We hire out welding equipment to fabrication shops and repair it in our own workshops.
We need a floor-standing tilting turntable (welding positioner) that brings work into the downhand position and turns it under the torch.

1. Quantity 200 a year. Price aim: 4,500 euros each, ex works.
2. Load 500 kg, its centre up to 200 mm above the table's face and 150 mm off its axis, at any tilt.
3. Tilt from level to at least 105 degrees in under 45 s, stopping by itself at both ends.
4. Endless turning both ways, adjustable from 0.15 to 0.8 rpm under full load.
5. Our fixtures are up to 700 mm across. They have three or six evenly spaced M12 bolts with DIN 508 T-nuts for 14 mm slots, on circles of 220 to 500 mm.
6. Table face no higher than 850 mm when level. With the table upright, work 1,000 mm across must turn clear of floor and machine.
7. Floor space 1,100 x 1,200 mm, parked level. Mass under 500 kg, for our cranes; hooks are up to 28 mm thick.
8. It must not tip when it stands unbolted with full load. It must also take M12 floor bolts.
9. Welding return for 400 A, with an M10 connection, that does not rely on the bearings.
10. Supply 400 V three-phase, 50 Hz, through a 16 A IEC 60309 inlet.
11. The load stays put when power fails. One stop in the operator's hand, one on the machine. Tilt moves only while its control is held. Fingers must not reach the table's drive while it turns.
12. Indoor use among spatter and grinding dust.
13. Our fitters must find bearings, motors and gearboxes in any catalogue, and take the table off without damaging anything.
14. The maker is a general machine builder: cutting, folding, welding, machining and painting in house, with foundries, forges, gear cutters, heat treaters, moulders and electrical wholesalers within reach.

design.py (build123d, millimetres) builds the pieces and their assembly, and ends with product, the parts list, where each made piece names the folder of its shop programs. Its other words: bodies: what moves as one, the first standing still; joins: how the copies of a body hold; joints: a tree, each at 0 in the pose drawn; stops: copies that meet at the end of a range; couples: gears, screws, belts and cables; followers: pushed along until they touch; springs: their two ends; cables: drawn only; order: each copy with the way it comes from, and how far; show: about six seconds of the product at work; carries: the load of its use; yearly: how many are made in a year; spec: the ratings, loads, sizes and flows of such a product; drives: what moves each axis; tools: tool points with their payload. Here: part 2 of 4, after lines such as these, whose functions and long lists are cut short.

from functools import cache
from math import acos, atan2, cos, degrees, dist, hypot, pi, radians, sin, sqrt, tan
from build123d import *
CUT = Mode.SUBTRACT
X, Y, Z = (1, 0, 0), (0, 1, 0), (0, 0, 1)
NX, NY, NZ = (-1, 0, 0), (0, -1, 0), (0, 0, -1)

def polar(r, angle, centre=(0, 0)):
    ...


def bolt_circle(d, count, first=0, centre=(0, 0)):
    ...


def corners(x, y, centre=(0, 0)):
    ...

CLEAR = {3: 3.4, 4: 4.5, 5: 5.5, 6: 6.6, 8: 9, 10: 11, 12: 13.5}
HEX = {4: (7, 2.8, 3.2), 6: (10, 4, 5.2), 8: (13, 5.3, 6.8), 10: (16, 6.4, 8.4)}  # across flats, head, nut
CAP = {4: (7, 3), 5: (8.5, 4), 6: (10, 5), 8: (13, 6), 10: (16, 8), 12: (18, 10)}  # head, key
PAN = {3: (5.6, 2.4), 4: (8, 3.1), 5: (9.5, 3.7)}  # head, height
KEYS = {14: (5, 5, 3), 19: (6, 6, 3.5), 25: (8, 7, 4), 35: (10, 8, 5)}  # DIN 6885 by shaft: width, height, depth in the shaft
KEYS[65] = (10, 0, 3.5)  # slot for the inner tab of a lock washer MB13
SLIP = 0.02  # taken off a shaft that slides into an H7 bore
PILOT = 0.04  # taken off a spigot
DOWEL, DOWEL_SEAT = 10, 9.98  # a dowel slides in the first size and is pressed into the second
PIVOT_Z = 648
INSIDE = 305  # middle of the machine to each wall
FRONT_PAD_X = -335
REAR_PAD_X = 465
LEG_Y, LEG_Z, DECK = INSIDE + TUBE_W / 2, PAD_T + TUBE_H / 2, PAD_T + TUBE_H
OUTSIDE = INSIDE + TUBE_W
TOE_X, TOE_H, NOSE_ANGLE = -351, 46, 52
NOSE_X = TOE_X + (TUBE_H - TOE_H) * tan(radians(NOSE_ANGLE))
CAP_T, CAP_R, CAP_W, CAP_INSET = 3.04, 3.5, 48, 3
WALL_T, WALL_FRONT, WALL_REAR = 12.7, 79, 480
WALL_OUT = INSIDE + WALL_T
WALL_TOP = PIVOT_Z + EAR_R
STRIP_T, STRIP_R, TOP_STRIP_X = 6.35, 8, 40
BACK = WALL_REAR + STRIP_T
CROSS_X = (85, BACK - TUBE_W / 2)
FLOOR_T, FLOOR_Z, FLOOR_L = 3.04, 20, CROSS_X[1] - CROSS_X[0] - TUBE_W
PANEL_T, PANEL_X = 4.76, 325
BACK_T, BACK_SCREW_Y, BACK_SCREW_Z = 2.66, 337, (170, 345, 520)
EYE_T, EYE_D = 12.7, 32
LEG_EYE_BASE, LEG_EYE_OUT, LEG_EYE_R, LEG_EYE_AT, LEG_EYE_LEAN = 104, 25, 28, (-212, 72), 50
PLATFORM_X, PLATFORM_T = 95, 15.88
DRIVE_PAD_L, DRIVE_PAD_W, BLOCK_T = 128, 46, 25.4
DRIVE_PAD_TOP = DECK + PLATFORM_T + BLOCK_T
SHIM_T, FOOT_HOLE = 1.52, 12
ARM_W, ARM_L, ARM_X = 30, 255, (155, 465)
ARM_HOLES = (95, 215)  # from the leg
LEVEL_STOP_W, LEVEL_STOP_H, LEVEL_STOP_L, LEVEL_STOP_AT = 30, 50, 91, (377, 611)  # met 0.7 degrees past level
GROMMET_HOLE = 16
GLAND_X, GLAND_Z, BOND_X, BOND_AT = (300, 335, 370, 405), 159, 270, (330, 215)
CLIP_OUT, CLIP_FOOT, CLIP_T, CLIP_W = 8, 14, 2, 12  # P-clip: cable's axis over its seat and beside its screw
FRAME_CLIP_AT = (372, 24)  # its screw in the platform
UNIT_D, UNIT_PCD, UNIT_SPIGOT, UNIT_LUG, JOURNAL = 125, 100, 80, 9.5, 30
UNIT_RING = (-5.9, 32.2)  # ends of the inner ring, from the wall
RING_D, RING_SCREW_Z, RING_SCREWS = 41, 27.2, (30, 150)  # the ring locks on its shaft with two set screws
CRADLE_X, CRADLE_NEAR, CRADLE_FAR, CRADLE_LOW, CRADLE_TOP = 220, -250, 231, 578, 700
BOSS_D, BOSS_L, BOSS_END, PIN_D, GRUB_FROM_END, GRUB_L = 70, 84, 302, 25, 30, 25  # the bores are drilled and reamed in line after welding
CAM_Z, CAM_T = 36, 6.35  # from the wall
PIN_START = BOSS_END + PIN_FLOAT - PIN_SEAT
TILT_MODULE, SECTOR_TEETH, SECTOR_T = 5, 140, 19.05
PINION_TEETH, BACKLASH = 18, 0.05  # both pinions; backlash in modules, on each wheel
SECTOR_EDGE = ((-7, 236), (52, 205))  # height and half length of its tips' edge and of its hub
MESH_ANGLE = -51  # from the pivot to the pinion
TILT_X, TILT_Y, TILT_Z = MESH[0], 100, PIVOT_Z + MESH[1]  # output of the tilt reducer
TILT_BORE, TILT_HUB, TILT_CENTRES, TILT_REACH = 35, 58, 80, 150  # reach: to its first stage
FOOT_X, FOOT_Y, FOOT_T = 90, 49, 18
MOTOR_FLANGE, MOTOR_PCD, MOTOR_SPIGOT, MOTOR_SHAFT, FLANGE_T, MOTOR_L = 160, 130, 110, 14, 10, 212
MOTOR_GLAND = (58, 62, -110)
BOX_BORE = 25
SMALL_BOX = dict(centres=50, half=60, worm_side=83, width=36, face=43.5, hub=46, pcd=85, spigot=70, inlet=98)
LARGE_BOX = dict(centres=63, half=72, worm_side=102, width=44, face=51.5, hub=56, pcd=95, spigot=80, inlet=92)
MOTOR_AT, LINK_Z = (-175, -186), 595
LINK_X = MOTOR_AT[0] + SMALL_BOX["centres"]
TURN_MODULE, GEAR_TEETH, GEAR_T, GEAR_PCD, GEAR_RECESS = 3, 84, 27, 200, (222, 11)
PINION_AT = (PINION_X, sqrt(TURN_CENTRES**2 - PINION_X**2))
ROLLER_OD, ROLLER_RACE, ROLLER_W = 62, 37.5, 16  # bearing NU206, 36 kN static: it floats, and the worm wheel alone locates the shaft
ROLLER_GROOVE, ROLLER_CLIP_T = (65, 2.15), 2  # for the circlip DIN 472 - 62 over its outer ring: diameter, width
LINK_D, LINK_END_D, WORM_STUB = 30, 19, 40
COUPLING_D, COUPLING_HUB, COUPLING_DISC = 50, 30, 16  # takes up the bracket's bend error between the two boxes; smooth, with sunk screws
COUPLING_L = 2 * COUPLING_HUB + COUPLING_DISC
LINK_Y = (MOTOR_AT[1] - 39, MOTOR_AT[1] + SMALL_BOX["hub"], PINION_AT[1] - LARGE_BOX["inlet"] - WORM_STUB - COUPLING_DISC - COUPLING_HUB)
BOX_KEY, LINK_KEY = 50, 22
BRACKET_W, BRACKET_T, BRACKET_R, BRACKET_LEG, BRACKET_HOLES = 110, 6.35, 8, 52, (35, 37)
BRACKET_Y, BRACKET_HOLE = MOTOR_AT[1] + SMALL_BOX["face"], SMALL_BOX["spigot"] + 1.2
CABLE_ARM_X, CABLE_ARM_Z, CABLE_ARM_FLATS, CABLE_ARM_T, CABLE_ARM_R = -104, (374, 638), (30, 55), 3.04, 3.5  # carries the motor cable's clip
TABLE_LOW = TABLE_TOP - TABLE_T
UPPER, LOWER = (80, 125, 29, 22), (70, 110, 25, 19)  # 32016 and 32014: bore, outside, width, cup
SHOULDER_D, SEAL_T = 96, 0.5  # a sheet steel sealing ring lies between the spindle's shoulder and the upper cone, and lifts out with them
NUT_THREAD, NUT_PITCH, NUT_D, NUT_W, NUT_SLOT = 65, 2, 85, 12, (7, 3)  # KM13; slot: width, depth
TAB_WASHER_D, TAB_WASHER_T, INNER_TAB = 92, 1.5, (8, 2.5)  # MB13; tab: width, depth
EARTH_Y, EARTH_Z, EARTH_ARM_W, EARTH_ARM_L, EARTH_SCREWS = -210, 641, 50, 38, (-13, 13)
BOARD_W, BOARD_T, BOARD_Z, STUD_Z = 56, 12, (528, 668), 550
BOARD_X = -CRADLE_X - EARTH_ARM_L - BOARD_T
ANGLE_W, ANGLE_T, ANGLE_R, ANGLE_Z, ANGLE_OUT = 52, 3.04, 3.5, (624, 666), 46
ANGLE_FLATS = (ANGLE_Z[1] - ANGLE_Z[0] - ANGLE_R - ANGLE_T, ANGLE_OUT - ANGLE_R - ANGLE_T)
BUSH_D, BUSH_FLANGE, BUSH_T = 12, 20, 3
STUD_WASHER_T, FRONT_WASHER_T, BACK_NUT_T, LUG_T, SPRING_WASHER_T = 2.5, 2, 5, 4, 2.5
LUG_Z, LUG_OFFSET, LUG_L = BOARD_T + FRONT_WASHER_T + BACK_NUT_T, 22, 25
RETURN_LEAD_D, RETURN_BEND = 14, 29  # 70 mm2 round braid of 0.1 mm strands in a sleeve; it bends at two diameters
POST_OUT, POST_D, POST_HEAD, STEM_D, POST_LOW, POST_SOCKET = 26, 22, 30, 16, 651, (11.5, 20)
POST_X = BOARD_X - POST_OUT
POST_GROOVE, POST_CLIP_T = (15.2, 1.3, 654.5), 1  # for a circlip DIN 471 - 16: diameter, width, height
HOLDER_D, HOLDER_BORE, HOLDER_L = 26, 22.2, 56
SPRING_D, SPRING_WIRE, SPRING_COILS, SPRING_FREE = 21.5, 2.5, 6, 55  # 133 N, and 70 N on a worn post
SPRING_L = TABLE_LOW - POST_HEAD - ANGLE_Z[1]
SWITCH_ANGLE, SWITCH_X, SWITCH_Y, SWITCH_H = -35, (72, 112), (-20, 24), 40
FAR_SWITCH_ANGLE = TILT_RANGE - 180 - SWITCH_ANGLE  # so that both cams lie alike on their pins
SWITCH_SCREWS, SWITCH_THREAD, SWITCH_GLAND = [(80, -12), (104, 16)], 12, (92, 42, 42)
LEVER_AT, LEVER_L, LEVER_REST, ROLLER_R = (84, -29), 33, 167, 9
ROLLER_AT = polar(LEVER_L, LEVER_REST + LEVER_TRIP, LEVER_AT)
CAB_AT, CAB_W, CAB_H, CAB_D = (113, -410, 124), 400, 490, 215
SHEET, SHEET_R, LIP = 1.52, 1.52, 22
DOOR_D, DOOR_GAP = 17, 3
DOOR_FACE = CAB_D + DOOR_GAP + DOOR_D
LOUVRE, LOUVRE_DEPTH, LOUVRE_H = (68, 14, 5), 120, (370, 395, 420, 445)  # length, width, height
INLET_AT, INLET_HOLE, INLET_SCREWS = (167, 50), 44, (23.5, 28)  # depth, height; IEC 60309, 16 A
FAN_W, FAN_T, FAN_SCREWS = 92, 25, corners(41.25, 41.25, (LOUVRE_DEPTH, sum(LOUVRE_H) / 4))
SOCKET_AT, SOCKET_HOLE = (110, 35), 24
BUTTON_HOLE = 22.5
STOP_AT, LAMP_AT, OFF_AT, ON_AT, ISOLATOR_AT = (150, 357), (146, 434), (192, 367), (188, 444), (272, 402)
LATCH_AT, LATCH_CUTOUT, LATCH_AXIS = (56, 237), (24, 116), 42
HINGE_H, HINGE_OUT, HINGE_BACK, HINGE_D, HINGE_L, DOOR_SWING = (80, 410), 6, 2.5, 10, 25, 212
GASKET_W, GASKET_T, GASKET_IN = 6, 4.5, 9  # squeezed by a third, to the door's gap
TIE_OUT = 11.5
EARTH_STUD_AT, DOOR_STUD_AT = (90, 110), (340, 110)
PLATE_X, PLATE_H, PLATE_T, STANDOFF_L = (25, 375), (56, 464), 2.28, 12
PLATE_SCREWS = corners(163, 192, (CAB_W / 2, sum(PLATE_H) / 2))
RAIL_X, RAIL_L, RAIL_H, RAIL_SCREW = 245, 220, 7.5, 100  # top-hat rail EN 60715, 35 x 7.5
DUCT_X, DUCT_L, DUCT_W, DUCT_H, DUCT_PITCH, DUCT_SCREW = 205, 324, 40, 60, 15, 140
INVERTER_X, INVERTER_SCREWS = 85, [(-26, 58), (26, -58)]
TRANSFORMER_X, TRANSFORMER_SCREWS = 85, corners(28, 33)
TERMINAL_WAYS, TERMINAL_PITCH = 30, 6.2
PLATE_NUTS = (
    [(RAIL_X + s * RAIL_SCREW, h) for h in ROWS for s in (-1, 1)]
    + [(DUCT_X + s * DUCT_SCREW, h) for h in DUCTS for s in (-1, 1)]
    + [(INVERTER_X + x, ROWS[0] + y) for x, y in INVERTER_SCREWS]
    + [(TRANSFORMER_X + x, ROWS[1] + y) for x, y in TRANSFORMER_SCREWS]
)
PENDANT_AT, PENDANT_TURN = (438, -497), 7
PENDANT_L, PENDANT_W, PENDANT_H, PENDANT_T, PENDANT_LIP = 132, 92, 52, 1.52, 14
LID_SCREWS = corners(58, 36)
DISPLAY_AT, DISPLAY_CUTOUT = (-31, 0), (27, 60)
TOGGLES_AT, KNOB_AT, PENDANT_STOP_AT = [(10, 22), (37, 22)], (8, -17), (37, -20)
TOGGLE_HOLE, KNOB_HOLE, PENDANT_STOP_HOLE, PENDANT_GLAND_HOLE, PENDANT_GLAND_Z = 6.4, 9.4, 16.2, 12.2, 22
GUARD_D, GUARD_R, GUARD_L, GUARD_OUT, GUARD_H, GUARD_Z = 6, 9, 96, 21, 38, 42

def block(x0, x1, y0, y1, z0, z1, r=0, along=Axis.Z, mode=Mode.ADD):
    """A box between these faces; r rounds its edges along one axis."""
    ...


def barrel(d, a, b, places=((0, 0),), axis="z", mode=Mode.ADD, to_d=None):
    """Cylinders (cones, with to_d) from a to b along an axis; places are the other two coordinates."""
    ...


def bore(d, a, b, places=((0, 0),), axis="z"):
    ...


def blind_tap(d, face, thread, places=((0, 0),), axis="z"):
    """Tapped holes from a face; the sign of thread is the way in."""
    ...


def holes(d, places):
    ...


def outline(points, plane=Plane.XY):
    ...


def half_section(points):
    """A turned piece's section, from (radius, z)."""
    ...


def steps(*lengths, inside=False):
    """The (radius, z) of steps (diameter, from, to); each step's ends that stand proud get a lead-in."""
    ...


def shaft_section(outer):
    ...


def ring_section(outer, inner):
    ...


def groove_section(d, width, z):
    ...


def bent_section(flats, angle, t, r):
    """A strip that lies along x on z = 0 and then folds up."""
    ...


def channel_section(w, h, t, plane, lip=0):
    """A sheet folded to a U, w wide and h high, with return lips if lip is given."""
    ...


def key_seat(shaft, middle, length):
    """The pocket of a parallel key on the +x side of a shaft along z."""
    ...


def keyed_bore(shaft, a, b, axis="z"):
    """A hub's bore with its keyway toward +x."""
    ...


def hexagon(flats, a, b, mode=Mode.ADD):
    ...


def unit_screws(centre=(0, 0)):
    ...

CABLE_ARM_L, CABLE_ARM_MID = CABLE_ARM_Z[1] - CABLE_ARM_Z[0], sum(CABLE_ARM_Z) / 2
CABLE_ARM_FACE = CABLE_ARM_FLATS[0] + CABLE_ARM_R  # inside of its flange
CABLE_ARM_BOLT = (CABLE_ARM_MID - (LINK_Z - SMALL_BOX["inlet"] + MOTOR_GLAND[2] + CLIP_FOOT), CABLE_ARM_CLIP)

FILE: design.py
# ================================================================ welding return
EARTH_TAPS, EARTH_THREAD = [(y, 0) for y in EARTH_SCREWS], 15


def make_earth_arm():
    with BuildPart() as arm:
        with BuildSketch():
            Rectangle(EARTH_ARM_W, EARTH_ARM_W)
        extrude(amount=EARTH_ARM_L)
        blind_tap(8, EARTH_ARM_L, -EARTH_THREAD, EARTH_TAPS)
    return arm.part


BOARD_STUD = (0, STUD_Z - EARTH_Z)


def make_earth_board():
    with BuildPart() as board:
        with BuildSketch():
            with Locations((0, sum(BOARD_Z) / 2 - EARTH_Z)):
                Rectangle(BOARD_W, BOARD_Z[1] - BOARD_Z[0])
            holes(CLEAR[8], EARTH_TAPS)
            holes(CLEAR[10], [BOARD_STUD])
        extrude(amount=BOARD_T)
    return board.part


ANGLE_HOLES, ANGLE_HOLE, STEM_HOLE = [(EARTH_Z - ANGLE_Z[0], y) for y in EARTH_SCREWS], BUSH_D + 0.2, STEM_D + 0.6


def make_brush_bracket():
    with BuildPart() as bracket:
        extrude(bent_section(ANGLE_FLATS, 90, ANGLE_T, ANGLE_R), ANGLE_W / 2, both=True)
        bore(ANGLE_HOLE, 0, ANGLE_T, ANGLE_HOLES)
        bore(STEM_HOLE, ANGLE_FLATS[0], ANGLE_Z[1] - ANGLE_Z[0], [(0, POST_OUT)], "x")
    return bracket.part


HOLDER_OUTER, HOLDER_INNER = steps((HOLDER_D, 0, HOLDER_L)), steps((HOLDER_BORE, 0, HOLDER_L), inside=True)


def make_brush_tube():
    with BuildPart() as tube:
        revolve(ring_section(HOLDER_OUTER, HOLDER_INNER), Axis.Z)
    return tube.part


POST_OUTER = steps((STEM_D, POST_LOW, TABLE_LOW - POST_HEAD), (POST_D, TABLE_LOW - POST_HEAD, TABLE_LOW))


def make_earth_post():
    with BuildPart() as post:
        revolve(shaft_section(POST_OUTER), Axis.Z)
        revolve(groove_section(*POST_GROOVE), Axis.Z, mode=CUT)
        bore(POST_SOCKET[0], POST_LOW, POST_LOW + POST_SOCKET[1])  # the lead is silver-brazed in here
    return post.part


def make_brush_spring():
    with BuildPart() as spring:
        barrel(SPRING_D, 0, SPRING_L)
        bore(SPRING_D - 2 * SPRING_WIRE, 0, SPRING_L)
    return spring.part


BUSH_OUTER, BUSH_BORE = [(BUSH_D / 2, -BUSH_T + 0.2), (BUSH_D / 2, 0), (BUSH_FLANGE / 2, 0), (BUSH_FLANGE / 2, BUSH_T)], 8.5


def make_insulating_bush():
    with BuildPart() as bush:
        revolve(shaft_section(BUSH_OUTER), Axis.Z)
        bore(BUSH_BORE, -BUSH_T, BUSH_T)
    return bush.part


# ================================================================ cabinet and pendant
FOLD = SHEET + SHEET_R
SHELL_H = (SHEET, CAB_H - SHEET)
BACK_GLANDS = [(x - CAB_AT[0], GLAND_Z - CAB_AT[2]) for x in (*GLAND_X, BOND_X)]
GLAND_HOLE, STANDOFF_HOLE, FLOOR_HOLE, CLINCH_HOLE = 16.2, 8.7, 10, {3: 4.2, 4: 5.4}


def louvre_hood(h, side, sunk):
    """One pressed louvre on an end of the cabinet, open at its lower edge; sunk moves it in by so much."""
    length, width, rise = LOUVRE
    x, low, high = side * (CAB_W / 2 - sunk), h - width / 2, h + width / 2
    foot = [(x, y, LOUVRE_DEPTH + s * length / 2) for y, s in ((low, -1), (low, 1), (high, 1), (high, -1))]
    crest = [(x + side * rise, low, LOUVRE_DEPTH + s * (length / 2 - rise)) for s in (-1, 1)]
    faces = [foot, [foot[0], foot[1], crest[1], crest[0]], [foot[3], foot[2], crest[1], crest[0]], [foot[0], foot[3], crest[0]], [foot[1], foot[2], crest[1]]]
    return Solid(Shell([Face(Wire.make_polygon(f)) for f in faces])).fix()


def make_cabinet_shell():
    """Back and both ends in one sheet: x across from its middle, y up, z toward the door."""
    centred = lambda places: [(u - CAB_W / 2, h) for u, h in places]
    on_end = lambda places: [(h, depth) for depth, h in places]
    with BuildPart() as shell:
        extrude(channel_section(CAB_W, CAB_D, SHEET, Plane.XZ.offset(-SHELL_H[0]), LIP), SHELL_H[1] - SHELL_H[0], dir=Y)
        add([louvre_hood(h, side, 0) for h in LOUVRE_H for side in (-1, 1)])
        add([louvre_hood(h, side, SHEET) for h in LOUVRE_H for side in (-1, 1)], mode=CUT)
        bore(GLAND_HOLE, 0, SHEET, centred(BACK_GLANDS))
        bore(STANDOFF_HOLE, 0, SHEET, centred(PLATE_SCREWS))
        bore(INLET_HOLE, -CAB_W, 0, on_end([INLET_AT]), "x")
        bore(CLEAR[4], -CAB_W, 0, on_end(corners(*INLET_SCREWS, INLET_AT)), "x")
        bore(SOCKET_HOLE, 0, CAB_W, on_end([SOCKET_AT]), "x")
        bore(CLEAR[4], 0, CAB_W, on_end(FAN_SCREWS), "x")
    return shell.part


LID_FLATS, LID_LIP_W = (CAB_D - FOLD, LIP - FOLD), CAB_W - 2 * LIP - 1


def cabinet_lid():
    """Roof and floor: x from the back toward the door, with a lip between those of the shell."""
    extrude(bent_section(LID_FLATS, 90, SHEET, SHEET_R), LID_LIP_W / 2, both=True)
    block(0, LID_FLATS[0], -CAB_W / 2, CAB_W / 2, 0, SHEET)
    for side in (-1, 1):
        block(LID_FLATS[0], CAB_D, *sorted((side * (LID_LIP_W / 2 + SHEET), side * CAB_W / 2)), 0, SHEET)


def make_cabinet_roof():
    with BuildPart() as roof:
        cabinet_lid()
    return roof.part


CABINET_BOLTS = [(x, -OUTSIDE - y) for x in ARM_X for y in ARM_HOLES]
FLOOR_BOLTS = [(CAB_AT[1] - y, x - CAB_AT[0] - CAB_W / 2) for x, y in CABINET_BOLTS]


def make_cabinet_floor():
    with BuildPart() as floor:
        cabinet_lid()
        bore(FLOOR_HOLE, 0, SHEET, FLOOR_BOLTS)
    return floor.part


CORNER_GAP = 0.3


def tray(length, width, height, t, lip=0):
    """A sheet folded up on all four sides, open at the corners; lips turn in on the two ends."""
    extrude(channel_section(length, height, t, Plane.XZ, lip), width / 2 - 2 * t, both=True)
    extrude(channel_section(width, height, t, Plane.YZ), length / 2 - 2 * t, both=True)
    for side in (-1, 1):
        block(-length / 2 + t + CORNER_GAP, length / 2 - t - CORNER_GAP, *sorted((side * width / 2, side * (width / 2 - t))), 2 * t, height)


def on_door(place):
    """The door is drawn from inside, so that its flanges fold up."""
    return CAB_W / 2 - place[0], place[1] - CAB_H / 2


def make_cabinet_door():
    with BuildPart() as door:
        tray(CAB_W, CAB_H, DOOR_D - SHEET, SHEET)
        bore(BUTTON_HOLE, 0, SHEET, [on_door(p) for p in (STOP_AT, LAMP_AT, OFF_AT, ON_AT, ISOLATOR_AT)])
        with BuildSketch():
            with Locations(on_door(LATCH_AT)):
                Rectangle(*LATCH_CUTOUT)
        extrude(amount=SHEET, mode=CUT)
    return door.part


def make_door_rim():
    with BuildPart() as rim:
        with BuildSketch():
            RectangleRounded(CAB_W, CAB_H, SHEET)
            RectangleRounded(CAB_W - 2 * LIP, CAB_H - 2 * LIP, 5, mode=CUT)
        extrude(amount=SHEET)
    return rim.part


def make_mounting_plate():
    with BuildPart() as plate:
        with BuildSketch():
            with Locations((sum(PLATE_X) / 2, sum(PLATE_H) / 2)):
                RectangleRounded(PLATE_X[1] - PLATE_X[0], PLATE_H[1] - PLATE_H[0], 3)
            holes(CLEAR[6], PLATE_SCREWS)
            holes(CLINCH_HOLE[4], PLATE_NUTS)
        extrude(amount=PLATE_T)
    return plate.part


def make_pendant_box():
    with BuildPart() as box:
        tray(PENDANT_L, PENDANT_W, PENDANT_H, PENDANT_T, PENDANT_LIP)
        bore(CLINCH_HOLE[3], PENDANT_H - PENDANT_T, PENDANT_H, LID_SCREWS)
        bore(PENDANT_GLAND_HOLE, 0, PENDANT_L, [(0, PENDANT_GLAND_Z)], "x")
    return box.part


def make_pendant_lid():
    with BuildPart() as lid:
        with BuildSketch():
            RectangleRounded(PENDANT_L - 2, PENDANT_W - 2, 3)
            holes(CLEAR[3], LID_SCREWS)
            holes(TOGGLE_HOLE, TOGGLES_AT)
            holes(KNOB_HOLE, [KNOB_AT])
            holes(PENDANT_STOP_HOLE, [PENDANT_STOP_AT])
            with Locations(DISPLAY_AT):
                Rectangle(*DISPLAY_CUTOUT, mode=CUT)
        extrude(amount=PENDANT_T)
    return lid.part


def make_pendant_guard():
    end = [(0, 0), (GUARD_OUT, 0), (GUARD_OUT, GUARD_H)]
    with BuildPart() as guard:
        with BuildLine() as path:
            FilletPolyline(*[(-GUARD_L / 2, *p) for p in end], *[(GUARD_L / 2, *p) for p in end[::-1]], radius=GUARD_R)
        with BuildSketch(Plane((-GUARD_L / 2, 0, 0), z_dir=Y)):
            Circle(GUARD_D / 2)
        sweep(path=path.line)
    return guard.part


# ================================================================ bought: fasteners
def shank(d, length):
    barrel(d, 0, 0.5 - length)
    barrel(d, 0.5 - length, -length, to_d=d - 1)


@cache
def make_hex_bolt(d, length):
    with BuildPart() as bolt:
        hexagon(HEX[d][0], 0, HEX[d][1])
        shank(d, length)
    return bolt.part


@cache
def make_cap_screw(d, length):
    with BuildPart() as screw:
        barrel(CAP[d][0], 0, d)
        hexagon(CAP[d][1], 0.45 * d, d, CUT)
        shank(d, length)
    return screw.part


@cache
def make_pan_screw(d, length):
    head, height = PAN[d]
    with BuildPart() as screw:
        barrel(head, 0, height / 2)
        barrel(head, height / 2, height, to_d=0.6 * head)
        block(-d / 2, d / 2, -0.4, 0.4, height / 3, height, mode=CUT)
        block(-0.4, 0.4, -d / 2, d / 2, height / 3, height, mode=CUT)
        shank(d, length)
    return screw.part


def make_cam_screw():
    with BuildPart() as screw:
        shank(6, 25)
        barrel(13.4, 0, -3.7, to_d=6)
        hexagon(4, -2.6, 0, CUT)
    return screw.part


@cache
def make_set_screw(d, length):
    with BuildPart() as screw:
        shank(d, length)
        hexagon(d / 2, -d / 2, 0, CUT)
    return screw.part


@cache
def make_nut(d, thin=None):
    with BuildPart() as nut:
        hexagon(HEX[d][0], 0, thin or HEX[d][2])
        bore(d, 0, HEX[d][2])
    return nut.part


@cache
def make_ring(outer, inner, low, high):
    """Washers, standoffs and the like."""
    with BuildPart() as ring:
        barrel(outer, low, high)
        bore(inner, low, high)
    return ring.part


@cache
def make_dowel(length):
    with BuildPart() as dowel:
        revolve(shaft_section(steps((DOWEL, 0, length))), Axis.Z)
    return dowel.part


@cache
def make_key(shaft, length):
    with BuildPart() as key:
        extrude(key_seat(shaft, 0, length), KEYS[shaft][1])
    return key.part


@cache
def make_clinch_nut(d, outer, height):
    with BuildPart() as nut:
        barrel(outer, 0, height)
        barrel(CLINCH_HOLE[d], -0.9, 0)
        bore(d, -0.9, height)
    return nut.part


STUD_FOOT, STUD_L = 1, 16


def make_earth_stud():
    with BuildPart() as stud:
        barrel(7.5, 0, STUD_FOOT)
        barrel(6, 0, STUD_L)
    return stud.part


def make_bearing_clip():
    with BuildPart() as clip:
        with BuildSketch():
            Circle(ROLLER_GROOVE[0] / 2)
            holes(55, [(0, 0)])
            with Locations(polar(28, -18), polar(28, 18)):
                Circle(3.6)
                Circle(1.25, mode=CUT)
            Rectangle(ROLLER_OD, 12, align=(Align.MIN, Align.CENTER), mode=CUT)
        extrude(amount=ROLLER_CLIP_T)
    return clip.part


def make_post_clip():
    with BuildPart() as clip:
        barrel(19.6, 0, POST_CLIP_T)
        block(6, 11.3, -4.5, 4.5, 0, POST_CLIP_T, 1.5)
        bore(POST_GROOVE[0], 0, POST_CLIP_T)
        bore(1.7, 0, POST_CLIP_T, [(9.3, -2.6), (9.3, 2.6)])
        block(0, 12, -0.6, 0.6, 0, POST_CLIP_T, mode=CUT)
    return clip.part


def make_lock_nut():
    with BuildPart() as nut:
        revolve(ring_section([(NUT_D / 2, 0), (NUT_D / 2, NUT_W - 3), (NUT_D / 2 - 3, NUT_W)], [(NUT_THREAD / 2, 0), (NUT_THREAD / 2, NUT_W)]), Axis.Z)
        with PolarLocations(NUT_D / 2, 4):
            Box(2 * NUT_SLOT[1], NUT_SLOT[0], 2 * NUT_W, mode=CUT)
    return nut.part


def make_tab_washer():
    """The inner tab lies in the spindle's slot; the outer tab beside it is bent down into a slot of the nut."""
    rim, half = NUT_D / 2 - NUT_SLOT[1] + 0.2, NUT_SLOT[0] / 2 - 0.3
    with BuildPart() as washer:
        with BuildSketch():
            Circle(rim)
            with PolarLocations(TAB_WASHER_D / 2 - 4, 18, 360 / 19, 360 * 18 / 19):
                Rectangle(8, 2 * half)
            holes(NUT_THREAD + 0.2, [(0, 0)])
        extrude(amount=TAB_WASHER_T)
        block(NUT_THREAD / 2 - INNER_TAB[1], rim - 1, -INNER_TAB[0] / 2, INNER_TAB[0] / 2, 0, TAB_WASHER_T)
        block(rim - 1, rim + TAB_WASHER_T, -half, half, 0, TAB_WASHER_T)
        block(rim, rim + TAB_WASHER_T, -half, half, -6, 0)
    return washer.part


NIPPLE_THREAD = 5.5


def make_grease_nipple():
    with BuildPart() as nipple:
        shank(6, NIPPLE_THREAD)
        hexagon(7, 0, 3)
        revolve(shaft_section([(2.4, 3), (2.4, 6), (3.25, 7.5), (3.25, 8.5), (2, 10.5)]), Axis.Z)
    return nipple.part


# ================================================================ bought: bearings and seal
def make_unit_housing():
    with BuildPart() as housing:
        barrel(UNIT_D, 0, 7)
        barrel(UNIT_SPIGOT - PILOT, -8, 0)
        barrel(76, 7, 23, to_d=71)
        with BuildSketch():
            with PolarLocations(UNIT_PCD / 2 - 5, 4, 45):
                SlotCenterToCenter(10, 23)
        extrude(amount=UNIT_LUG)
        bore(12, 0, UNIT_LUG, unit_screws())
        bore(54, -8, 23)
        bore(62.1, 0.5, 19.5)
        barrel(6, 36, 50, [(0, 15)], "y")  # grease nipple
    return housing.part


RING_HOLES = [Plane((0, 0, RING_SCREW_Z), z_dir=polar(1, angle)).location for angle in RING_SCREWS]


def make_unit_insert():
    with BuildPart() as insert:
        barrel(RING_D, *UNIT_RING)
        barrel(62, 0.55, 19.45)
        with Locations(*RING_HOLES):
            Cylinder(3, RING_D, align=(Align.CENTER, Align.CENTER, Align.MIN), mode=CUT)
        bore(JOURNAL, *UNIT_RING)
    return insert.part


def race(size):
    """The ends of a tapered bearing's raceway, with the cup's back on z = 0."""
    return (size[1] / 2 - 0.42 * size[3], 0), (size[1] / 2 - 2.5, size[3])


@cache
def make_cup(size):
    with BuildPart() as cup:
        revolve(ring_section([(size[1] / 2, 0), (size[1] / 2, size[3])], race(size)), Axis.Z)
    return cup.part


@cache
def make_cone(size):
    """Inner ring with its rollers and cage, drawn as one."""
    (r0, _), (r1, z1) = race(size)
    rollers = [(size[0] / 2 + 5, 1), (r0 + (r1 - r0) / z1 - 0.05, 1), (r1 - 0.05, z1), (size[0] / 2 + 11, size[2] - 2), (size[0] / 2 + 11, size[2])]
    with BuildPart() as cone:
        revolve(ring_section(rollers, [(size[0] / 2, 1), (size[0] / 2, size[2])]), Axis.Z)
    return cone.part


def make_sealing_ring():
    """Clamped on the upper cone's face, which is z = 0; its rim runs on the cup."""
    bore_r, rim, drop = UPPER[0] / 2 + 0.1, UPPER[1] / 2 - 1, UPPER[3] - UPPER[2]
    under = [(bore_r, 0), (rim - 5, 0), (rim - SEAL_T, -3.5), (rim - SEAL_T, drop)]
    over = [(bore_r, SEAL_T), (rim - 4.8, SEAL_T), (rim, -3.2), (rim, drop)]
    with BuildPart() as ring:
        revolve(ring_section(over, under), Axis.Z)
    return ring.part


# ================================================================ bought: motors and reducers
MOTOR_SCREWS = bolt_circle(MOTOR_PCD, 4, 45)


def make_motor(brake=0):
    """Frame, stator, fan cover and terminal box; the flange is on z = 0. brake: the length that a brake takes under the fan cover."""
    end = -MOTOR_L - brake
    with BuildPart() as motor:
        barrel(MOTOR_FLANGE, -FLANGE_T, 0)
        barrel(MOTOR_SPIGOT - PILOT, 0, 3.5)
        barrel(106, -165, -FLANGE_T)
        with BuildSketch(Plane.XY.offset(-142)):
            for side in (0, 180, 270):
                with PolarLocations(57, 6, side - 29, 58, endpoint=True):
                    Rectangle(16, 3)
        extrude(amount=118)
        revolve(half_section([(53, -20), (67, -36), (67, -20)]), Axis.Z, mode=CUT)
        revolve(shaft_section([(54, end), (60, end + 4), (62, end + 10), (62, end + 20), (64, end + 22), (64, -142)]), Axis.Z)
        with Locations((0, 0, -152)), PolarLocations(64, 4, 45):
            Cylinder(3.5, 4, rotation=(0, 90, 0))  # the cover's screws
        bore(106, end + 2, -167)
        if brake:
            barrel(87, -165 - brake, -167)
            bore(78, -175, -167)
        with BuildSketch(Plane.XY.offset(end)):
            with GridLocations(13, 13, 5, 5):
                Rectangle(9, 9)
        extrude(amount=2, mode=CUT)
        block(-38, 38, 46, 108, -140, -66, 5, Axis.Y)
        block(-41, 41, 108, 118, -143, -63, 7, Axis.Y)
        barrel(7, 118, 120, corners(32, 31, (0, -103)), "y")
        barrel(20, 38, MOTOR_GLAND[0], [MOTOR_GLAND[1:]], "x")
        bore(CLEAR[8] + 1, -FLANGE_T, 0, MOTOR_SCREWS)
        bore(66, -130, -30)
        bore(17.1, -167 - brake, 3.5)
    return motor.part


def make_motor_rotor(brake=0):
    with BuildPart() as rotor:
        barrel(65.4, -125, -35)
        barrel(17, -200 - brake, 0)
        barrel(MOTOR_SHAFT - SLIP, 0, 30)
        extrude(key_seat(MOTOR_SHAFT, 16, 22), KEYS[MOTOR_SHAFT][1])
        if brake:
            barrel(77, -174.8, -167.2)  # friction disc
        barrel(96, -175 - brake, -172 - brake)
        with BuildSketch(Plane.XY.offset(-200 - brake)):
            with PolarLocations(27, 6):
                Rectangle(40, 2.5)
        extrude(amount=25)
    return rotor.part


def box_screws(size):
    return bolt_circle(size["pcd"], 4, 45)


def worm_case(centres, half, worm_side, width, face, hub, pcd, spigot, inlet, for_motor):
    """A worm box: output along y through the origin, worm along z, driven from below."""
    worm = [(-centres, 0)]
    block(-worm_side, half, -width, width, -half, half, 8, Axis.Y)
    barrel(pcd + 16, -face, face, axis="y")
    barrel(spigot - PILOT, 0.5 - hub, hub - 0.5, axis="y")
    barrel(9, -width - 5, width + 5, corners(half - 10, half - 10), "y")
    barrel(44, half, half + 1, worm)
    block(-centres - 33, -centres + 33, -33, 33, -half - 16, 10 - half, 4)
    if for_motor:
        barrel(MOTOR_FLANGE, -inlet, FLANGE_T - inlet, worm)
        barrel(108, FLANGE_T - inlet, -half - 14, worm, to_d=70)
        for angle in range(0, 360, 90):
            rib = Plane((-centres, 0, FLANGE_T - inlet), polar(1, angle), polar(1, angle - 90))
            extrude(outline([(30, 0), (72, 0), (30, 17)], rib), 2, both=True)
        bore(MOTOR_SPIGOT, -inlet, 4 - inlet, worm)
        bore(8, -inlet, FLANGE_T - inlet, [(x - centres, y) for x, y in MOTOR_SCREWS])
    else:
        barrel(60, 1 - inlet, -half, worm)
    bore(1.68 * centres, -18, 18, axis="y")
    bore(40.1, -hub, hub, axis="y")
    bore(0.64 * centres, -half + 20, half - 20, worm)
    bore(30.1, -inlet, 0, worm)
    bore(20.1, 0, half - 4, worm)


BOX_THREAD = 14


def make_small_box():
    with BuildPart() as case:
        worm_case(**SMALL_BOX, for_motor=True)
        for side in (-1, 1):
            bore(8, side * SMALL_BOX["face"], side * (SMALL_BOX["face"] - BOX_THREAD), box_screws(SMALL_BOX), "y")
    return case.part


def make_large_box():
    with BuildPart() as case:
        worm_case(**LARGE_BOX, for_motor=False)
        for side in (-1, 1):
            bore(8, side * LARGE_BOX["face"], side * (LARGE_BOX["face"] - BOX_THREAD), box_screws(LARGE_BOX), "y")
    return case.part


def worm_shaft(size, mouth):
    barrel(30, mouth, 20 - size["half"])
    barrel(20, 20 - size["half"], size["half"] - 4.1)
    barrel(0.5 * size["centres"], -25, 25)


@cache
def make_first_worm():
    mouth = 4 - SMALL_BOX["inlet"]
    with BuildPart() as worm:
        worm_shaft(SMALL_BOX, mouth)
        keyed_bore(MOTOR_SHAFT, mouth, mouth + 28)
    return worm.part


def make_second_worm():
    end = -LARGE_BOX["inlet"] - WORM_STUB
    with BuildPart() as worm:
        worm_shaft(LARGE_BOX, -LARGE_BOX["inlet"])
        barrel(LINK_END_D - SLIP, end, end + WORM_STUB)
        extrude(key_seat(LINK_END_D, end + COUPLING_HUB / 2, LINK_KEY), KEYS[LINK_END_D][1])
    return worm.part


COUPLING_SCREWS = (COUPLING_HUB / 2, COUPLING_L - COUPLING_HUB / 2)


def make_coupling():
    """Two keyed hubs and their sliding disc, drawn as one"""
    with BuildPart() as coupling:
        barrel(COUPLING_D - 2, 0, COUPLING_L)
        for start in (0, COUPLING_L - COUPLING_HUB):
            barrel(COUPLING_D, start, start + COUPLING_HUB)
            keyed_bore(LINK_END_D, start, start + COUPLING_HUB)
        bore(6, 0, COUPLING_D, [(0, z) for z in COUPLING_SCREWS], "y")
    return coupling.part


def worm_wheel(centres, hub, hub_d, shaft, shoulder=17.95):
    barrel(1.5 * centres - 0.6, -12, 12, axis="y")
    barrel(hub_d + 8, -shoulder, shoulder, axis="y")
    barrel(hub_d, -hub, hub, axis="y")
    keyed_bore(shaft, -hub, hub, "y")


def make_first_wheel():
    with BuildPart() as wheel:
        worm_wheel(SMALL_BOX["centres"], SMALL_BOX["hub"], 40, BOX_BORE)
    return wheel.part


def make_second_wheel():
    with BuildPart() as wheel:
        worm_wheel(LARGE_BOX["centres"], LARGE_BOX["hub"], 40, BOX_BORE)
    return wheel.part


FIRST_STAGE = Plane((TILT_REACH, 0, -TILT_CENTRES), Y, NZ).location  # on the tilt reducer


def make_first_stage():
    with BuildPart() as case:
        worm_case(**SMALL_BOX, for_motor=True)
    return case.part


def make_tilt_reducer():
    """Foot-mounted double worm reducer: output along y, main worm under it, first stage behind."""
    low, worm = DRIVE_PAD_TOP + SHIM_T - TILT_Z, [(0, -TILT_CENTRES)]
    with BuildPart() as case:
        block(-92, 92, -35, 35, low + 10, -20, 6)
        barrel(170, -36, 36, axis="y")
        barrel(120, -48, 48, axis="y")
        barrel(76, -56, 56, axis="y")
        barrel(11, -53, 53, bolt_circle(100, 6), "y")
        barrel(14, 80, 98)  # breather
        for x in range(-57, 58, 19):
            block(x - 2.5, x + 2.5, -53, 53, low + 28, -72)
        for side in (-1, 1):
            block(side * FOOT_X - 22, side * FOOT_X + 22, -62, 62, low, low + FOOT_T, 6)
            extrude(outline([(-60, low + FOOT_T), (60, low + FOOT_T), (34, -52), (-34, -52)], Plane.YZ.offset(side * 72)), 3, both=True)
            block(-97, -90, side * 30 - 2.5, side * 30 + 2.5, low + FOOT_T, -34)
        barrel(46, -101, -92, worm, "x")
        barrel(7, -104, -101, bolt_circle(34, 4, 45, worm[0]), "x")
        barrel(66, 92, TILT_REACH - 40, worm, "x")
        add(FIRST_STAGE * make_first_stage())
        barrel(54, TILT_REACH + SMALL_BOX["hub"] - 0.5, TILT_REACH + SMALL_BOX["hub"] + 2, worm, "x")  # end cap
        bore(FOOT_HOLE, low, low + FOOT_T, corners(FOOT_X, FOOT_Y))
        bore(MOTOR_FLANGE + 2, SMALL_BOX["inlet"] - TILT_CENTRES, 70, [(TILT_REACH, -SMALL_BOX["centres"])])
        bore(134, -24, 24, axis="y")
        bore(55.1, -TILT_HUB, TILT_HUB, axis="y")
        block(-70, 70, -24, 24, low + 24, -50, mode=CUT)
        bore(30.1, -88, TILT_REACH, worm, "x")
    return case.part


def make_tilt_worm():
    """The first stage's wheel and the main worm, on one shaft along x."""
    with BuildPart() as worm:
        barrel(30, -87.9, TILT_REACH, axis="x")
        barrel(0.5 * TILT_CENTRES, -40, 40, axis="x")
        barrel(40, TILT_REACH - 39.9, TILT_REACH + SMALL_BOX["hub"] - 0.6, axis="x")
        barrel(1.5 * SMALL_BOX["centres"] - 0.6, TILT_REACH - 12, TILT_REACH + 12, axis="x")
    return worm.part


def make_tilt_wheel():
    with BuildPart() as wheel:
        worm_wheel(TILT_CENTRES, TILT_HUB, 55, TILT_BORE, 23.95)
    return wheel.part


# ================================================================ bought: switches and cable fittings
def make_limit_switch():
    top = BLOCK_T + SWITCH_H
    with BuildPart() as switch:
        block(*SWITCH_X, *SWITCH_Y, BLOCK_T, top - 12, 3)
        block(SWITCH_X[0] - 0.5, SWITCH_X[1] + 0.5, SWITCH_Y[0] - 0.5, SWITCH_Y[1] + 0.5, top - 12, top, 3)
        block(86, 98, -14, 18, top, top + 0.6)
        block(LEVER_AT[0] - 10, LEVER_AT[0] + 10, LEVER_AT[1] - 9, SWITCH_Y[0], CAM_Z + 6, top - 6, 2)
        barrel(15, SWITCH_Y[1], SWITCH_GLAND[1], [SWITCH_GLAND[::2]], "y")
        barrel(4, top - 6, top - 4.5, corners(6, 4.5, (LEVER_AT[0], LEVER_AT[1] - 1)))  # the head's screws
        bore(6.1, CAM_Z, CAM_Z + 18, [LEVER_AT])
        bore(CLEAR[4], BLOCK_T, top, SWITCH_SCREWS)
    return switch.part


def make_switch_lever():
    roller = (ROLLER_AT[0] - LEVER_AT[0], ROLLER_AT[1] - LEVER_AT[1])
    with BuildPart() as lever:
        with BuildSketch(Plane.XY.offset(CAM_Z - 3)):
            SlotCenterPoint((roller[0] / 2, roller[1] / 2), roller, 10)
        extrude(amount=2.5)
        barrel(2 * ROLLER_R, CAM_Z - 0.5, CAM_Z + 5.5, [roller])
        barrel(11, CAM_Z - 0.5, CAM_Z + 5.9)
        barrel(4, 0, 9, [(0, CAM_Z + 2.7)], "x")  # clamp screw
        barrel(6, CAM_Z, CAM_Z + 17.9)
    return lever.part


def make_grommet():
    with BuildPart() as grommet:
        barrel(GROMMET_HOLE, 0, WALL_T)
        barrel(GROMMET_HOLE + 3, -2, 0)
        barrel(GROMMET_HOLE + 3, WALL_T, WALL_T + 2)
        bore(10.5, -2, WALL_T + 2)
    return grommet.part

def make_cable_lug():
    with BuildPart() as lug:
        block(-12, 12, -12, LUG_OFFSET + 4, 0, LUG_T, 5)
        barrel(RETURN_LEAD_D + 3, 0, LUG_L, [(0, LUG_OFFSET)])
        bore(10.5, 0, LUG_T)
        bore(RETURN_LEAD_D + 0.2, LUG_T + 2, LUG_L, [(0, LUG_OFFSET)])
    return lug.part


def make_cable_clip():
    """Its screw is on the z axis, and the cable runs along y."""
    with BuildPart() as clip:
        block(-7, CLIP_FOOT, -CLIP_W / 2, CLIP_W / 2, 0, CLIP_T)
        barrel(2 * CLIP_OUT - 1, -CLIP_W / 2, CLIP_W / 2, [(CLIP_FOOT, CLIP_OUT)], "y")
        bore(10, -CLIP_W / 2, CLIP_W / 2, [(CLIP_FOOT, CLIP_OUT)], "y")
        bore(6.4, 0, CLIP_T)
    return clip.part


def make_ring_terminal():
    with BuildPart() as terminal:
        barrel(12, 0, 1)
        block(0, 12, -2.5, 2.5, 0, 1)
        barrel(5.5, 10, 20, [(0, 2.75)], "x")
        bore(6.4, 0, 1)
    return terminal.part


@cache
def make_gland(thread, cable):
    with BuildPart() as gland:
        barrel(thread, -8, 0)
        hexagon(thread + 3, 0, 3.5)
        barrel(thread - 0.8, 3.5, 5.5)
        barrel(thread + 4.7, 5.5, thread + 4)
        barrel(thread + 4.7, thread + 4, thread + 9, to_d=thread)
        bore(cable + 0.2, -8, thread + 9)
    return gland.part


@cache
def make_panel_nut(thread, flats, height):
    with BuildPart() as nut:
        hexagon(flats, 0, height)
        bore(thread, 0, height)
    return nut.part


# ================================================================ bought: on the door and the ends, with the panel's face on z = 0
CONTACT_L, BARREL_L, ISOLATOR_BLOCK = 42, 10, (48, 52, 56)


def operator_barrel(d=22):
    barrel(d, 0, -BARREL_L)


@cache
def make_contact_block(thread, width, height, length):
    """What screws onto an operator behind its panel; z = 0 is the panel's back."""
    with BuildPart() as body:
        barrel(thread + 6, -6, 0)
        block(-width / 2, width / 2, -height / 2, height / 2, -length, -6, 2)
        bore(thread, -BARREL_L, 0)
    return body.part


def make_emergency_stop():
    with BuildPart() as button:
        operator_barrel()
        barrel(24, 1.2, 14)
        barrel(22, 0, 1.2)
        revolve(half_section([(0, 14), (13, 14), (17, 19), (17, 25), (11, 27), (0, 28)]), Axis.Z)
    return button.part


def make_push_button():
    with BuildPart() as button:
        operator_barrel()
        barrel(28, 0, 12)
        barrel(22, 12, 14)
    return button.part


def make_lamp():
    with BuildPart() as lamp:
        operator_barrel()
        barrel(29, 0, 5)
        barrel(23, 5, 12, to_d=19)
    return lamp.part


def make_isolator():
    with BuildPart() as isolator:
        block(-32, 32, -32, 32, 0, 7, 4)
        barrel(60, 7, 25, to_d=56)
        bore(50, 19, 25)
        with Locations((0, 0, 16)), PolarLocations(28, 4):
            Box(8, 7, 10, mode=CUT)  # padlock slots
        operator_barrel()
    return isolator.part


def make_isolator_knob():
    with BuildPart() as knob:
        barrel(49, 19, 22)
        block(-23, 23, -5, 5, 22, 29, 3)
    return knob.part


def make_inlet():
    with BuildPart() as inlet:
        block(-31, 31, -36, 36, 0, 5, 5)
        barrel(50, 5, 16)
        barrel(44, 16, 37)
        block(-12, 12, 20, 29, 5, 20, 2)
        barrel(INLET_HOLE - 2, -26, 0)
        bore(38, 8, 37)
        barrel(5, 8, 33, bolt_circle(17, 4))
        bore(CLEAR[4], 0, 5, corners(*INLET_SCREWS))
    return inlet.part


def make_pendant_socket():
    with BuildPart() as socket:
        barrel(SOCKET_HOLE, -16, 0)
        barrel(30, 0, 3)
        barrel(22, 3, 14)
        bore(18, 5, 14)
        block(8, 9.5, -1, 1, 5, 14)  # key
    return socket.part


def make_pendant_plug():
    with BuildPart() as plug:
        barrel(27, 4, 18)
        bore(22, 4, 14)
        barrel(17.8, 6, 14)
        block(7.8, 9.5, -1.1, 1.1, 6, 14, mode=CUT)
        barrel(22, 18, 46, to_d=13)
    return plug.part


def make_fan():
    with BuildPart() as fan:
        block(-FAN_W / 2, FAN_W / 2, -FAN_W / 2, FAN_W / 2, 0, FAN_T, 5)
        bore(FAN_W - 4, 0, FAN_T)
        barrel(36, 2, FAN_T)
        with Locations((0, 0, FAN_T - 1.5)), PolarLocations(0, 2, 45, 180):
            Box(FAN_W, 5, 3)
        with Locations((0, 0, 11)), PolarLocations(29, 7):
            Box(26, 20, 1.5, rotation=(40, 0, 0))
        bore(CLEAR[4], 0, FAN_T, corners(41.25, 41.25))
    return fan.part


def make_latch_housing():
    w, h = LATCH_CUTOUT[0] / 2, LATCH_CUTOUT[1] / 2
    with BuildPart() as housing:
        block(-w - 2, w + 2, -h - 6, h + 6, 0, 2, 2)
        block(-w + 0.1, w - 0.1, -h + 0.1, h - 0.1, -DOOR_D, 0)
        for side in (-1, 1):
            block(-6, 6, *sorted((side * (h - 1), side * (h + 0.6))), -SHEET - 4, -SHEET)
        block(-8, 8, -h + 6, LATCH_AXIS - 14, -8, 2, mode=CUT)
        bore(10.1, -DOOR_D, 2, [(0, LATCH_AXIS)])
    return housing.part


TONGUE_Z, TONGUE_T = -DOOR_D - DOOR_GAP - SHEET, 3


def make_latch_handle():
    with BuildPart() as handle:
        block(-7, 7, -84, 9, 2.05, 5, 3)
        barrel(10, 5, 6, [(0, -68)])  # lock
        barrel(10, TONGUE_Z, 2.05)
        barrel(16, TONGUE_Z, -DOOR_D - 0.05)
        block(-3.5, 3.5, -3.5, 3.5, TONGUE_Z - TONGUE_T + 0.2, TONGUE_Z)
        bore(4, TONGUE_Z - TONGUE_T, TONGUE_Z + 8)
    return handle.part


def make_latch_tongue():
    with BuildPart() as tongue:
        block(-44, 9, -9, 9, TONGUE_Z - TONGUE_T, TONGUE_Z, 4)
        for side in (-1, 1):  # ramps draw the door in
            extrude(outline([(side * 3, TONGUE_Z), (side * 9, TONGUE_Z), (side * 9, TONGUE_Z - 2)], Plane.YZ.offset(-44)), 30, dir=X, mode=CUT)
        block(-3.55, 3.55, -3.55, 3.55, TONGUE_Z - TONGUE_T, TONGUE_Z, mode=CUT)
    return tongue.part


def make_fixed_knuckle():
    with BuildPart() as knuckle:
        barrel(HINGE_D, -HINGE_L, 0)
        block(-HINGE_OUT, 3 - HINGE_OUT, 0, 14, -HINGE_L, 0)
        bore(5, -HINGE_L, 0)
    return knuckle.part


def make_door_knuckle():
    with BuildPart() as knuckle:
        barrel(HINGE_D, 0.05, HINGE_L)
        extrude(outline([(-HINGE_OUT, -18), (3 - HINGE_OUT, -18), (0, -4), (-4, -2), (-HINGE_OUT, -5.5)], Plane.XY.offset(0.05)), HINGE_L - 0.05, dir=Z)
        bore(5.1, 0, HINGE_L)
    return knuckle.part


def make_hinge_pin():
    with BuildPart() as pin:
        barrel(9, 0, 3, to_d=6)
        shank(5, 2 * HINGE_L - 5)
    return pin.part


def make_tie_mount():
    with BuildPart() as mount:
        block(-10, 10, -10, 10, 0, 3, 2)
        block(-3, 3, -2, 2, 3, TIE_OUT)
        barrel(10, -2, 2, [(0, TIE_OUT)], "y")
        bore(7.2, -2, 2, [(0, TIE_OUT)], "y")
    return mount.part


def make_door_gasket():
    with BuildPart() as gasket:
        with BuildSketch():
            RectangleRounded(CAB_W - 2 * GASKET_IN, CAB_H - 2 * GASKET_IN, 4 + GASKET_W)
            RectangleRounded(CAB_W - 2 * (GASKET_IN + GASKET_W), CAB_H - 2 * (GASKET_IN + GASKET_W), 4, mode=CUT)
        extrude(amount=GASKET_T)
    return gasket.part


# ================================================================ bought: on the mounting plate, whose face is z = 0
def make_rail():
    side = [(12.5, 1), (12.5, RAIL_H), (17.5, RAIL_H), (17.5, RAIL_H - 1), (13.5, RAIL_H - 1), (13.5, 0)]
    with BuildPart() as rail:
        extrude(outline(side + [(-y, z) for y, z in side[::-1]], Plane.YZ), RAIL_L / 2, both=True)
        bore(CLEAR[4], 0, 1, [(-RAIL_SCREW, 0), (RAIL_SCREW, 0)])
    return rail.part


def make_duct():
    with BuildPart() as duct:
        block(-DUCT_L / 2, DUCT_L / 2, -DUCT_W / 2, DUCT_W / 2, 0, DUCT_H)
        block(-DUCT_L / 2, DUCT_L / 2, 1.5 - DUCT_W / 2, DUCT_W / 2 - 1.5, 1.5, DUCT_H, mode=CUT)
        with BuildSketch(Plane.XY.offset(10)):
            with GridLocations(DUCT_PITCH, 1, DUCT_L // DUCT_PITCH, 1):
                Rectangle(8, DUCT_W)
        extrude(amount=DUCT_H, mode=CUT)
        bore(CLEAR[4], 0, 1.5, [(-DUCT_SCREW, 0), (DUCT_SCREW, 0)])
    return duct.part


def rail_device(width, height, shoulder, top, poles):
    """A body that clips on the rail, with a raised front and a row of terminal screws above and below it."""
    block(-width / 2, width / 2, -height / 2, height / 2, RAIL_H, shoulder)
    block(-width / 2, width / 2, -height / 4, height / 4, shoulder, top)
    for side in (-1, 1):
        hook = [(17.5, RAIL_H), (17.5, RAIL_H - 1), (16.9, RAIL_H - 1), (17.9, 3.5), (19, 3.5), (19, RAIL_H)]
        extrude(outline([(side * y, z) for y, z in hook], Plane.YZ), width / 2 - 2, both=True)
    bore(min(6, width / poles - 2), shoulder - 3, shoulder,
        [((k + 0.5) * width / poles - width / 2, side * 0.38 * height) for k in range(poles) for side in (-1, 1)])


@cache
def make_breaker(poles):
    with BuildPart() as breaker:
        rail_device(18 * poles, 80, 58, 74, poles)
        block(2 - 9 * poles, 9 * poles - 2, -2, 8, 74, 82)
    return breaker.part


def make_motor_protector():
    with BuildPart() as protector:
        rail_device(45, 80, 58, 76, 3)
        barrel(12, 76, 82, [(-10, 0), (10, 0)])
    return protector.part


def make_contactor():
    with BuildPart() as contactor:
        rail_device(45, 76, 66, 88, 4)
        block(-8, 8, -5, 5, 88, 90)
    return contactor.part


def make_relay():
    with BuildPart() as relay:
        rail_device(23, 72, 44, 70, 3)
    return relay.part


def make_phase_relay():
    with BuildPart() as relay:
        rail_device(17.5, 80, 58, 66, 3)
    return relay.part


def make_supply():
    with BuildPart() as supply:
        rail_device(36, 80, 58, 66, 4)
    return supply.part


def make_terminals():
    with BuildPart() as strip:
        rail_device(TERMINAL_WAYS * TERMINAL_PITCH, 44, 58, 61, TERMINAL_WAYS)
    return strip.part


def make_inverter():
    with BuildPart() as inverter:
        block(-34, 34, -64, 64, 0, 3)
        block(-34, 34, -52, 52, 3, 126, 3, Axis.Y)
        for x in range(-24, 25, 8):
            block(x - 2.5, x + 2.5, -52, 52, 4, 14, mode=CUT)
        block(-22, 22, 18, 40, 126, 127)
        barrel(8, 126, 128, [(x, y) for x in (-18, 0, 18) for y in (-10, 4)])
        bore(CLEAR[4], 0, 3, INVERTER_SCREWS)
    return inverter.part


def make_transformer():
    with BuildPart() as transformer:
        block(-36, 36, -39, 39, 0, 2)
        block(-39, 39, -20, 20, 2, 68)
        block(-22, 22, -38, 38, 12, 58, 8, Axis.Y)
        block(-30, 30, -24, 24, 68, 80)
        bore(CLEAR[4], 0, 2, TRANSFORMER_SCREWS)
    return transformer.part


# ================================================================ bought: on the pendant's lid, whose face is z = 0
def make_display():
    w, h = DISPLAY_CUTOUT[0] / 2, DISPLAY_CUTOUT[1] / 2
    with BuildPart() as display:
        block(-w - 2, w + 2, -h - 2, h + 2, 0, 2.5, 1.5)
        block(-w + 0.1, w - 0.1, -h + 0.1, h - 0.1, -20, 0)
        for side in (-1, 1):
            block(-4, 4, *sorted((side * (h - 1), side * (h + 0.6))), -PENDANT_T - 4, -PENDANT_T)
    return display.part


def make_toggle():
    with BuildPart() as toggle:
        operator_barrel(6)
        barrel(14, 0, 5)
        barrel(11, 5, 13, to_d=6)
        barrel(5, 13, 25, to_d=6)
    return toggle.part


def make_speed_knob():
    with BuildPart() as knob:
        operator_barrel(9)
        barrel(22, 0, 4)
        barrel(17, 4, 20, to_d=15)
    return knob.part


def make_pendant_stop():
    with BuildPart() as button:
        operator_barrel(16)
        barrel(16, 0, 1)
        barrel(19, 1, 9)
        revolve(half_section([(0, 9), (9, 9), (12.5, 13), (12.5, 17), (8, 19), (0, 19.5)]), Axis.Z)
    return button.part


# ================================================================ places
def at(origin, z=Z, x=None):
    return Plane(origin=origin, x_dir=x, z_dir=z).location


def spread(frame, places, z=0, flip=False):
    """Copies at (x, y) of a frame, at its height z, upright or upside down."""
    return [frame * Pos(x, y, z) * Rot(180 * flip, 0, 0) for x, y in places]


def upright(y):
    """A plate that stands across the pivot, from y toward the viewer."""
    return at((0, y, PIVOT_Z), NY, X)


def meshing(teeth, direction):
    """The turn of a pinion that lies in this direction from a wheel of so many teeth."""
    off = round(direction * teeth / 360) * 360 / teeth - direction
    return direction + 180 - (off * teeth + 180) / PINION_TEETH


def in_side_view(angle):
    return cos(radians(angle)), 0, sin(radians(angle))


SIDES, FLOOR = (-1, 1), Pos(0, 0, 0)
OUTWARD = {side: (0, side, 0) for side in SIDES}
NOSE_DOWN, NOSE_IN = Vector(in_side_view(270 - NOSE_ANGLE)), Vector(in_side_view(-NOSE_ANGLE))
EYE_UP = Vector(in_side_view(90 + LEG_EYE_LEAN))
UNITS = [at((0, s * WALL_OUT, PIVOT_Z), OUTWARD[s], X) for s in SIDES] + [at((TILT_X, WALL_OUT, TILT_Z), Y, NX)]
SWITCHES = [at((0, s * WALL_OUT, PIVOT_Z), OUTWARD[s], in_side_view(angle)) for s, angle in zip(SIDES, (SWITCH_ANGLE, FAR_SWITCH_ANGLE))]
BOSSES = [at((0, s * (BOSS_END - BOSS_L), PIVOT_Z), OUTWARD[s], NZ) for s in SIDES]
TRUNNIONS = [at((0, s * PIN_START, PIVOT_Z), OUTWARD[s], NZ) for s in SIDES]
SECTOR = upright(CRADLE_FAR + SECTOR_T)
STOP_Z = PIVOT_Z + SECTOR_EDGE[0][0]
TILT_TURN = meshing(SECTOR_TEETH, MESH_ANGLE)
TILT_SHAFT, TILT_CASE = at((TILT_X, 0, TILT_Z), Y, in_side_view(TILT_TURN)), Pos(TILT_X, TILT_Y, TILT_Z)
TILT_INPUT = TILT_CASE * FIRST_STAGE * Pos(-SMALL_BOX["centres"], 0, 0) * Rot(0, 0, 180)
TURN_INPUT = Pos(*MOTOR_AT, LINK_Z)
MOTORS = [place * Pos(0, 0, -SMALL_BOX["inlet"]) for place in (TILT_INPUT, TURN_INPUT)]
PINION = Pos(*PINION_AT, 0) * Rot(0, 0, meshing(GEAR_TEETH, degrees(atan2(PINION_AT[1], PINION_AT[0]))))
LINK = at((LINK_X, 0, LINK_Z), Y, X)
BRACKET = at((LINK_X, BRACKET_Y, LINK_Z - BRACKET_W / 2), Y, Z)
COUPLING = LINK * Pos(0, 0, LINK_Y[2])
CABLE_ARM = at((CABLE_ARM_X, BRACKET_Y + BRACKET_T, CABLE_ARM_MID), Y, X)
CLIPS = [at((*FRAME_CLIP_AT, DECK + PLATFORM_T), Z, NY), CABLE_ARM * at((CABLE_ARM_FACE, *CABLE_ARM_BOLT), NX, Y)]
END_WASHERS = [TILT_SHAFT * at((0, 0, TILT_Y - TILT_HUB), NZ), at((*PINION_AT, LINK_Z - LARGE_BOX["hub"]), NZ)]
BOARD = at((BOARD_X + BOARD_T, EARTH_Y, EARTH_Z), NX, NY)
POST = Pos(POST_X, EARTH_Y, 0)
CABINET = at(CAB_AT, NY, X)
PLATE, DOOR = CABINET * Pos(0, 0, STANDOFF_L + PLATE_T), CABINET * Pos(0, 0, DOOR_FACE)
INLET = CABINET * at((0, INLET_AT[1], INLET_AT[0]), NX, Z)
SOCKET = CABINET * at((CAB_W, SOCKET_AT[1], SOCKET_AT[0]), X, NZ)
FAN = CABINET * at((CAB_W - SHEET, sum(LOUVRE_H) / 4, LOUVRE_DEPTH), NX, Z)
FAN_HOLES = corners(41.25, 41.25)
LATCH = DOOR * Pos(LATCH_AT[0], LATCH_AT[1] + LATCH_AXIS, 0)
HINGES = [Pos(CAB_AT[0] + CAB_W + HINGE_OUT, CAB_AT[1] - CAB_D + HINGE_BACK, CAB_AT[2] + h) for h in HINGE_H]
STUDS = [CABINET * at((EARTH_STUD_AT[0], SHEET, EARTH_STUD_AT[1]), Y, X), DOOR * at((*DOOR_STUD_AT, -SHEET), NZ, NY)]
BOND = at((BOND_AT[0], -WALL_OUT, BOND_AT[1]), NY, NX)
RINGS_ON_STUDS = [STUDS[0] * Pos(0, 0, STUD_FOOT + k) * Rot(0, 0, turn) for k, turn in enumerate((180, 90, 0))] + [STUDS[1] * Pos(0, 0, STUD_FOOT), BOND]
PENDANT = Pos(*PENDANT_AT, CAB_AT[2] + CAB_H) * Rot(0, 0, PENDANT_TURN)
LID = PENDANT * Pos(0, 0, PENDANT_H + PENDANT_T)
PENDANT_GLAND = PENDANT * at((PENDANT_L / 2, 0, PENDANT_GLAND_Z), X)
BUTTONS = (STOP_AT, LAMP_AT, OFF_AT, ON_AT)

PLACES = {
    "Foot pad": [Pos(x, s * LEG_Y, 0) * Rot(0, 0, turn) for x, turn in ((FRONT_PAD_X, 0), (REAR_PAD_X, 180)) for s in SIDES],
    "Leg": [Pos(0, s * LEG_Y, LEG_Z) for s in SIDES],
    "Nose cap": [at(Vector(NOSE_X, s * LEG_Y, DECK) + NOSE_DOWN * CAP_INSET - NOSE_IN * CAP_T, NOSE_IN, NOSE_DOWN) for s in SIDES],
    "Leg cap": [at((BACK, s * LEG_Y, LEG_Z), X, Y) for s in SIDES],
    "Cross member": [at((x, 0, LEG_Z), Z, Y) for x in CROSS_X],
    "Floor plate": [Pos(sum(CROSS_X) / 2, 0, FLOOR_Z)],
    "Platform": [Pos(PLATFORM_X, 0, DECK)],
    "Drive pad": [Pos(TILT_X + s * FOOT_X, TILT_Y, DECK + PLATFORM_T) for s in SIDES],
    "Drive shim": [at((TILT_X + s * FOOT_X, TILT_Y, DRIVE_PAD_TOP), Z, (-s, 0, 0)) for s in SIDES],
    "Near wall": [upright(-INSIDE)],
    "Far wall": [upright(WALL_OUT)],
    "Front strip": [at((WALL_FRONT, s * LEG_Y, DECK), NX, Z) for s in SIDES],
    "Top strip": [Pos(TOP_STRIP_X, s * LEG_Y, WALL_TOP) for s in SIDES],
    "Rear strip": [at((WALL_REAR, -LEG_Y, DECK), X, Y) * Pos(0, 0, STRIP_T) * Rot(0, 180, 0), at((WALL_REAR, LEG_Y, DECK), X, Y)],
    "Top panel": [Pos(PANEL_X, 0, WALL_TOP + STRIP_T)],
    "Back panel": [at((BACK, 0, 0), X, Y)],
    "Leg eye": [at(Vector(LEG_EYE_AT[0], s * OUTSIDE, LEG_EYE_AT[1]), EYE_UP, Vector(OUTWARD[s]).cross(EYE_UP)) * Pos(0, 0, -EYE_T) for s in SIDES],
    "Rear eye": [at((WALL_REAR, -WALL_OUT, WALL_TOP), NX, NY), at((WALL_REAR - EYE_T, WALL_OUT, WALL_TOP), X, Y)],
    "Cabinet arm": [at((x, -OUTSIDE, CAB_AT[2] - ARM_W / 2), Z, NY) for x in ARM_X],
    "Level stop": [at((LEVEL_STOP_AT[0], INSIDE, LEVEL_STOP_AT[1]), Z, NY)],
    "Switch pad": SWITCHES,
    "Back screw": spread(at((BACK, 0, 0), X, Y), [(s * BACK_SCREW_Y, z) for s in SIDES for z in BACK_SCREW_Z], BACK_T),
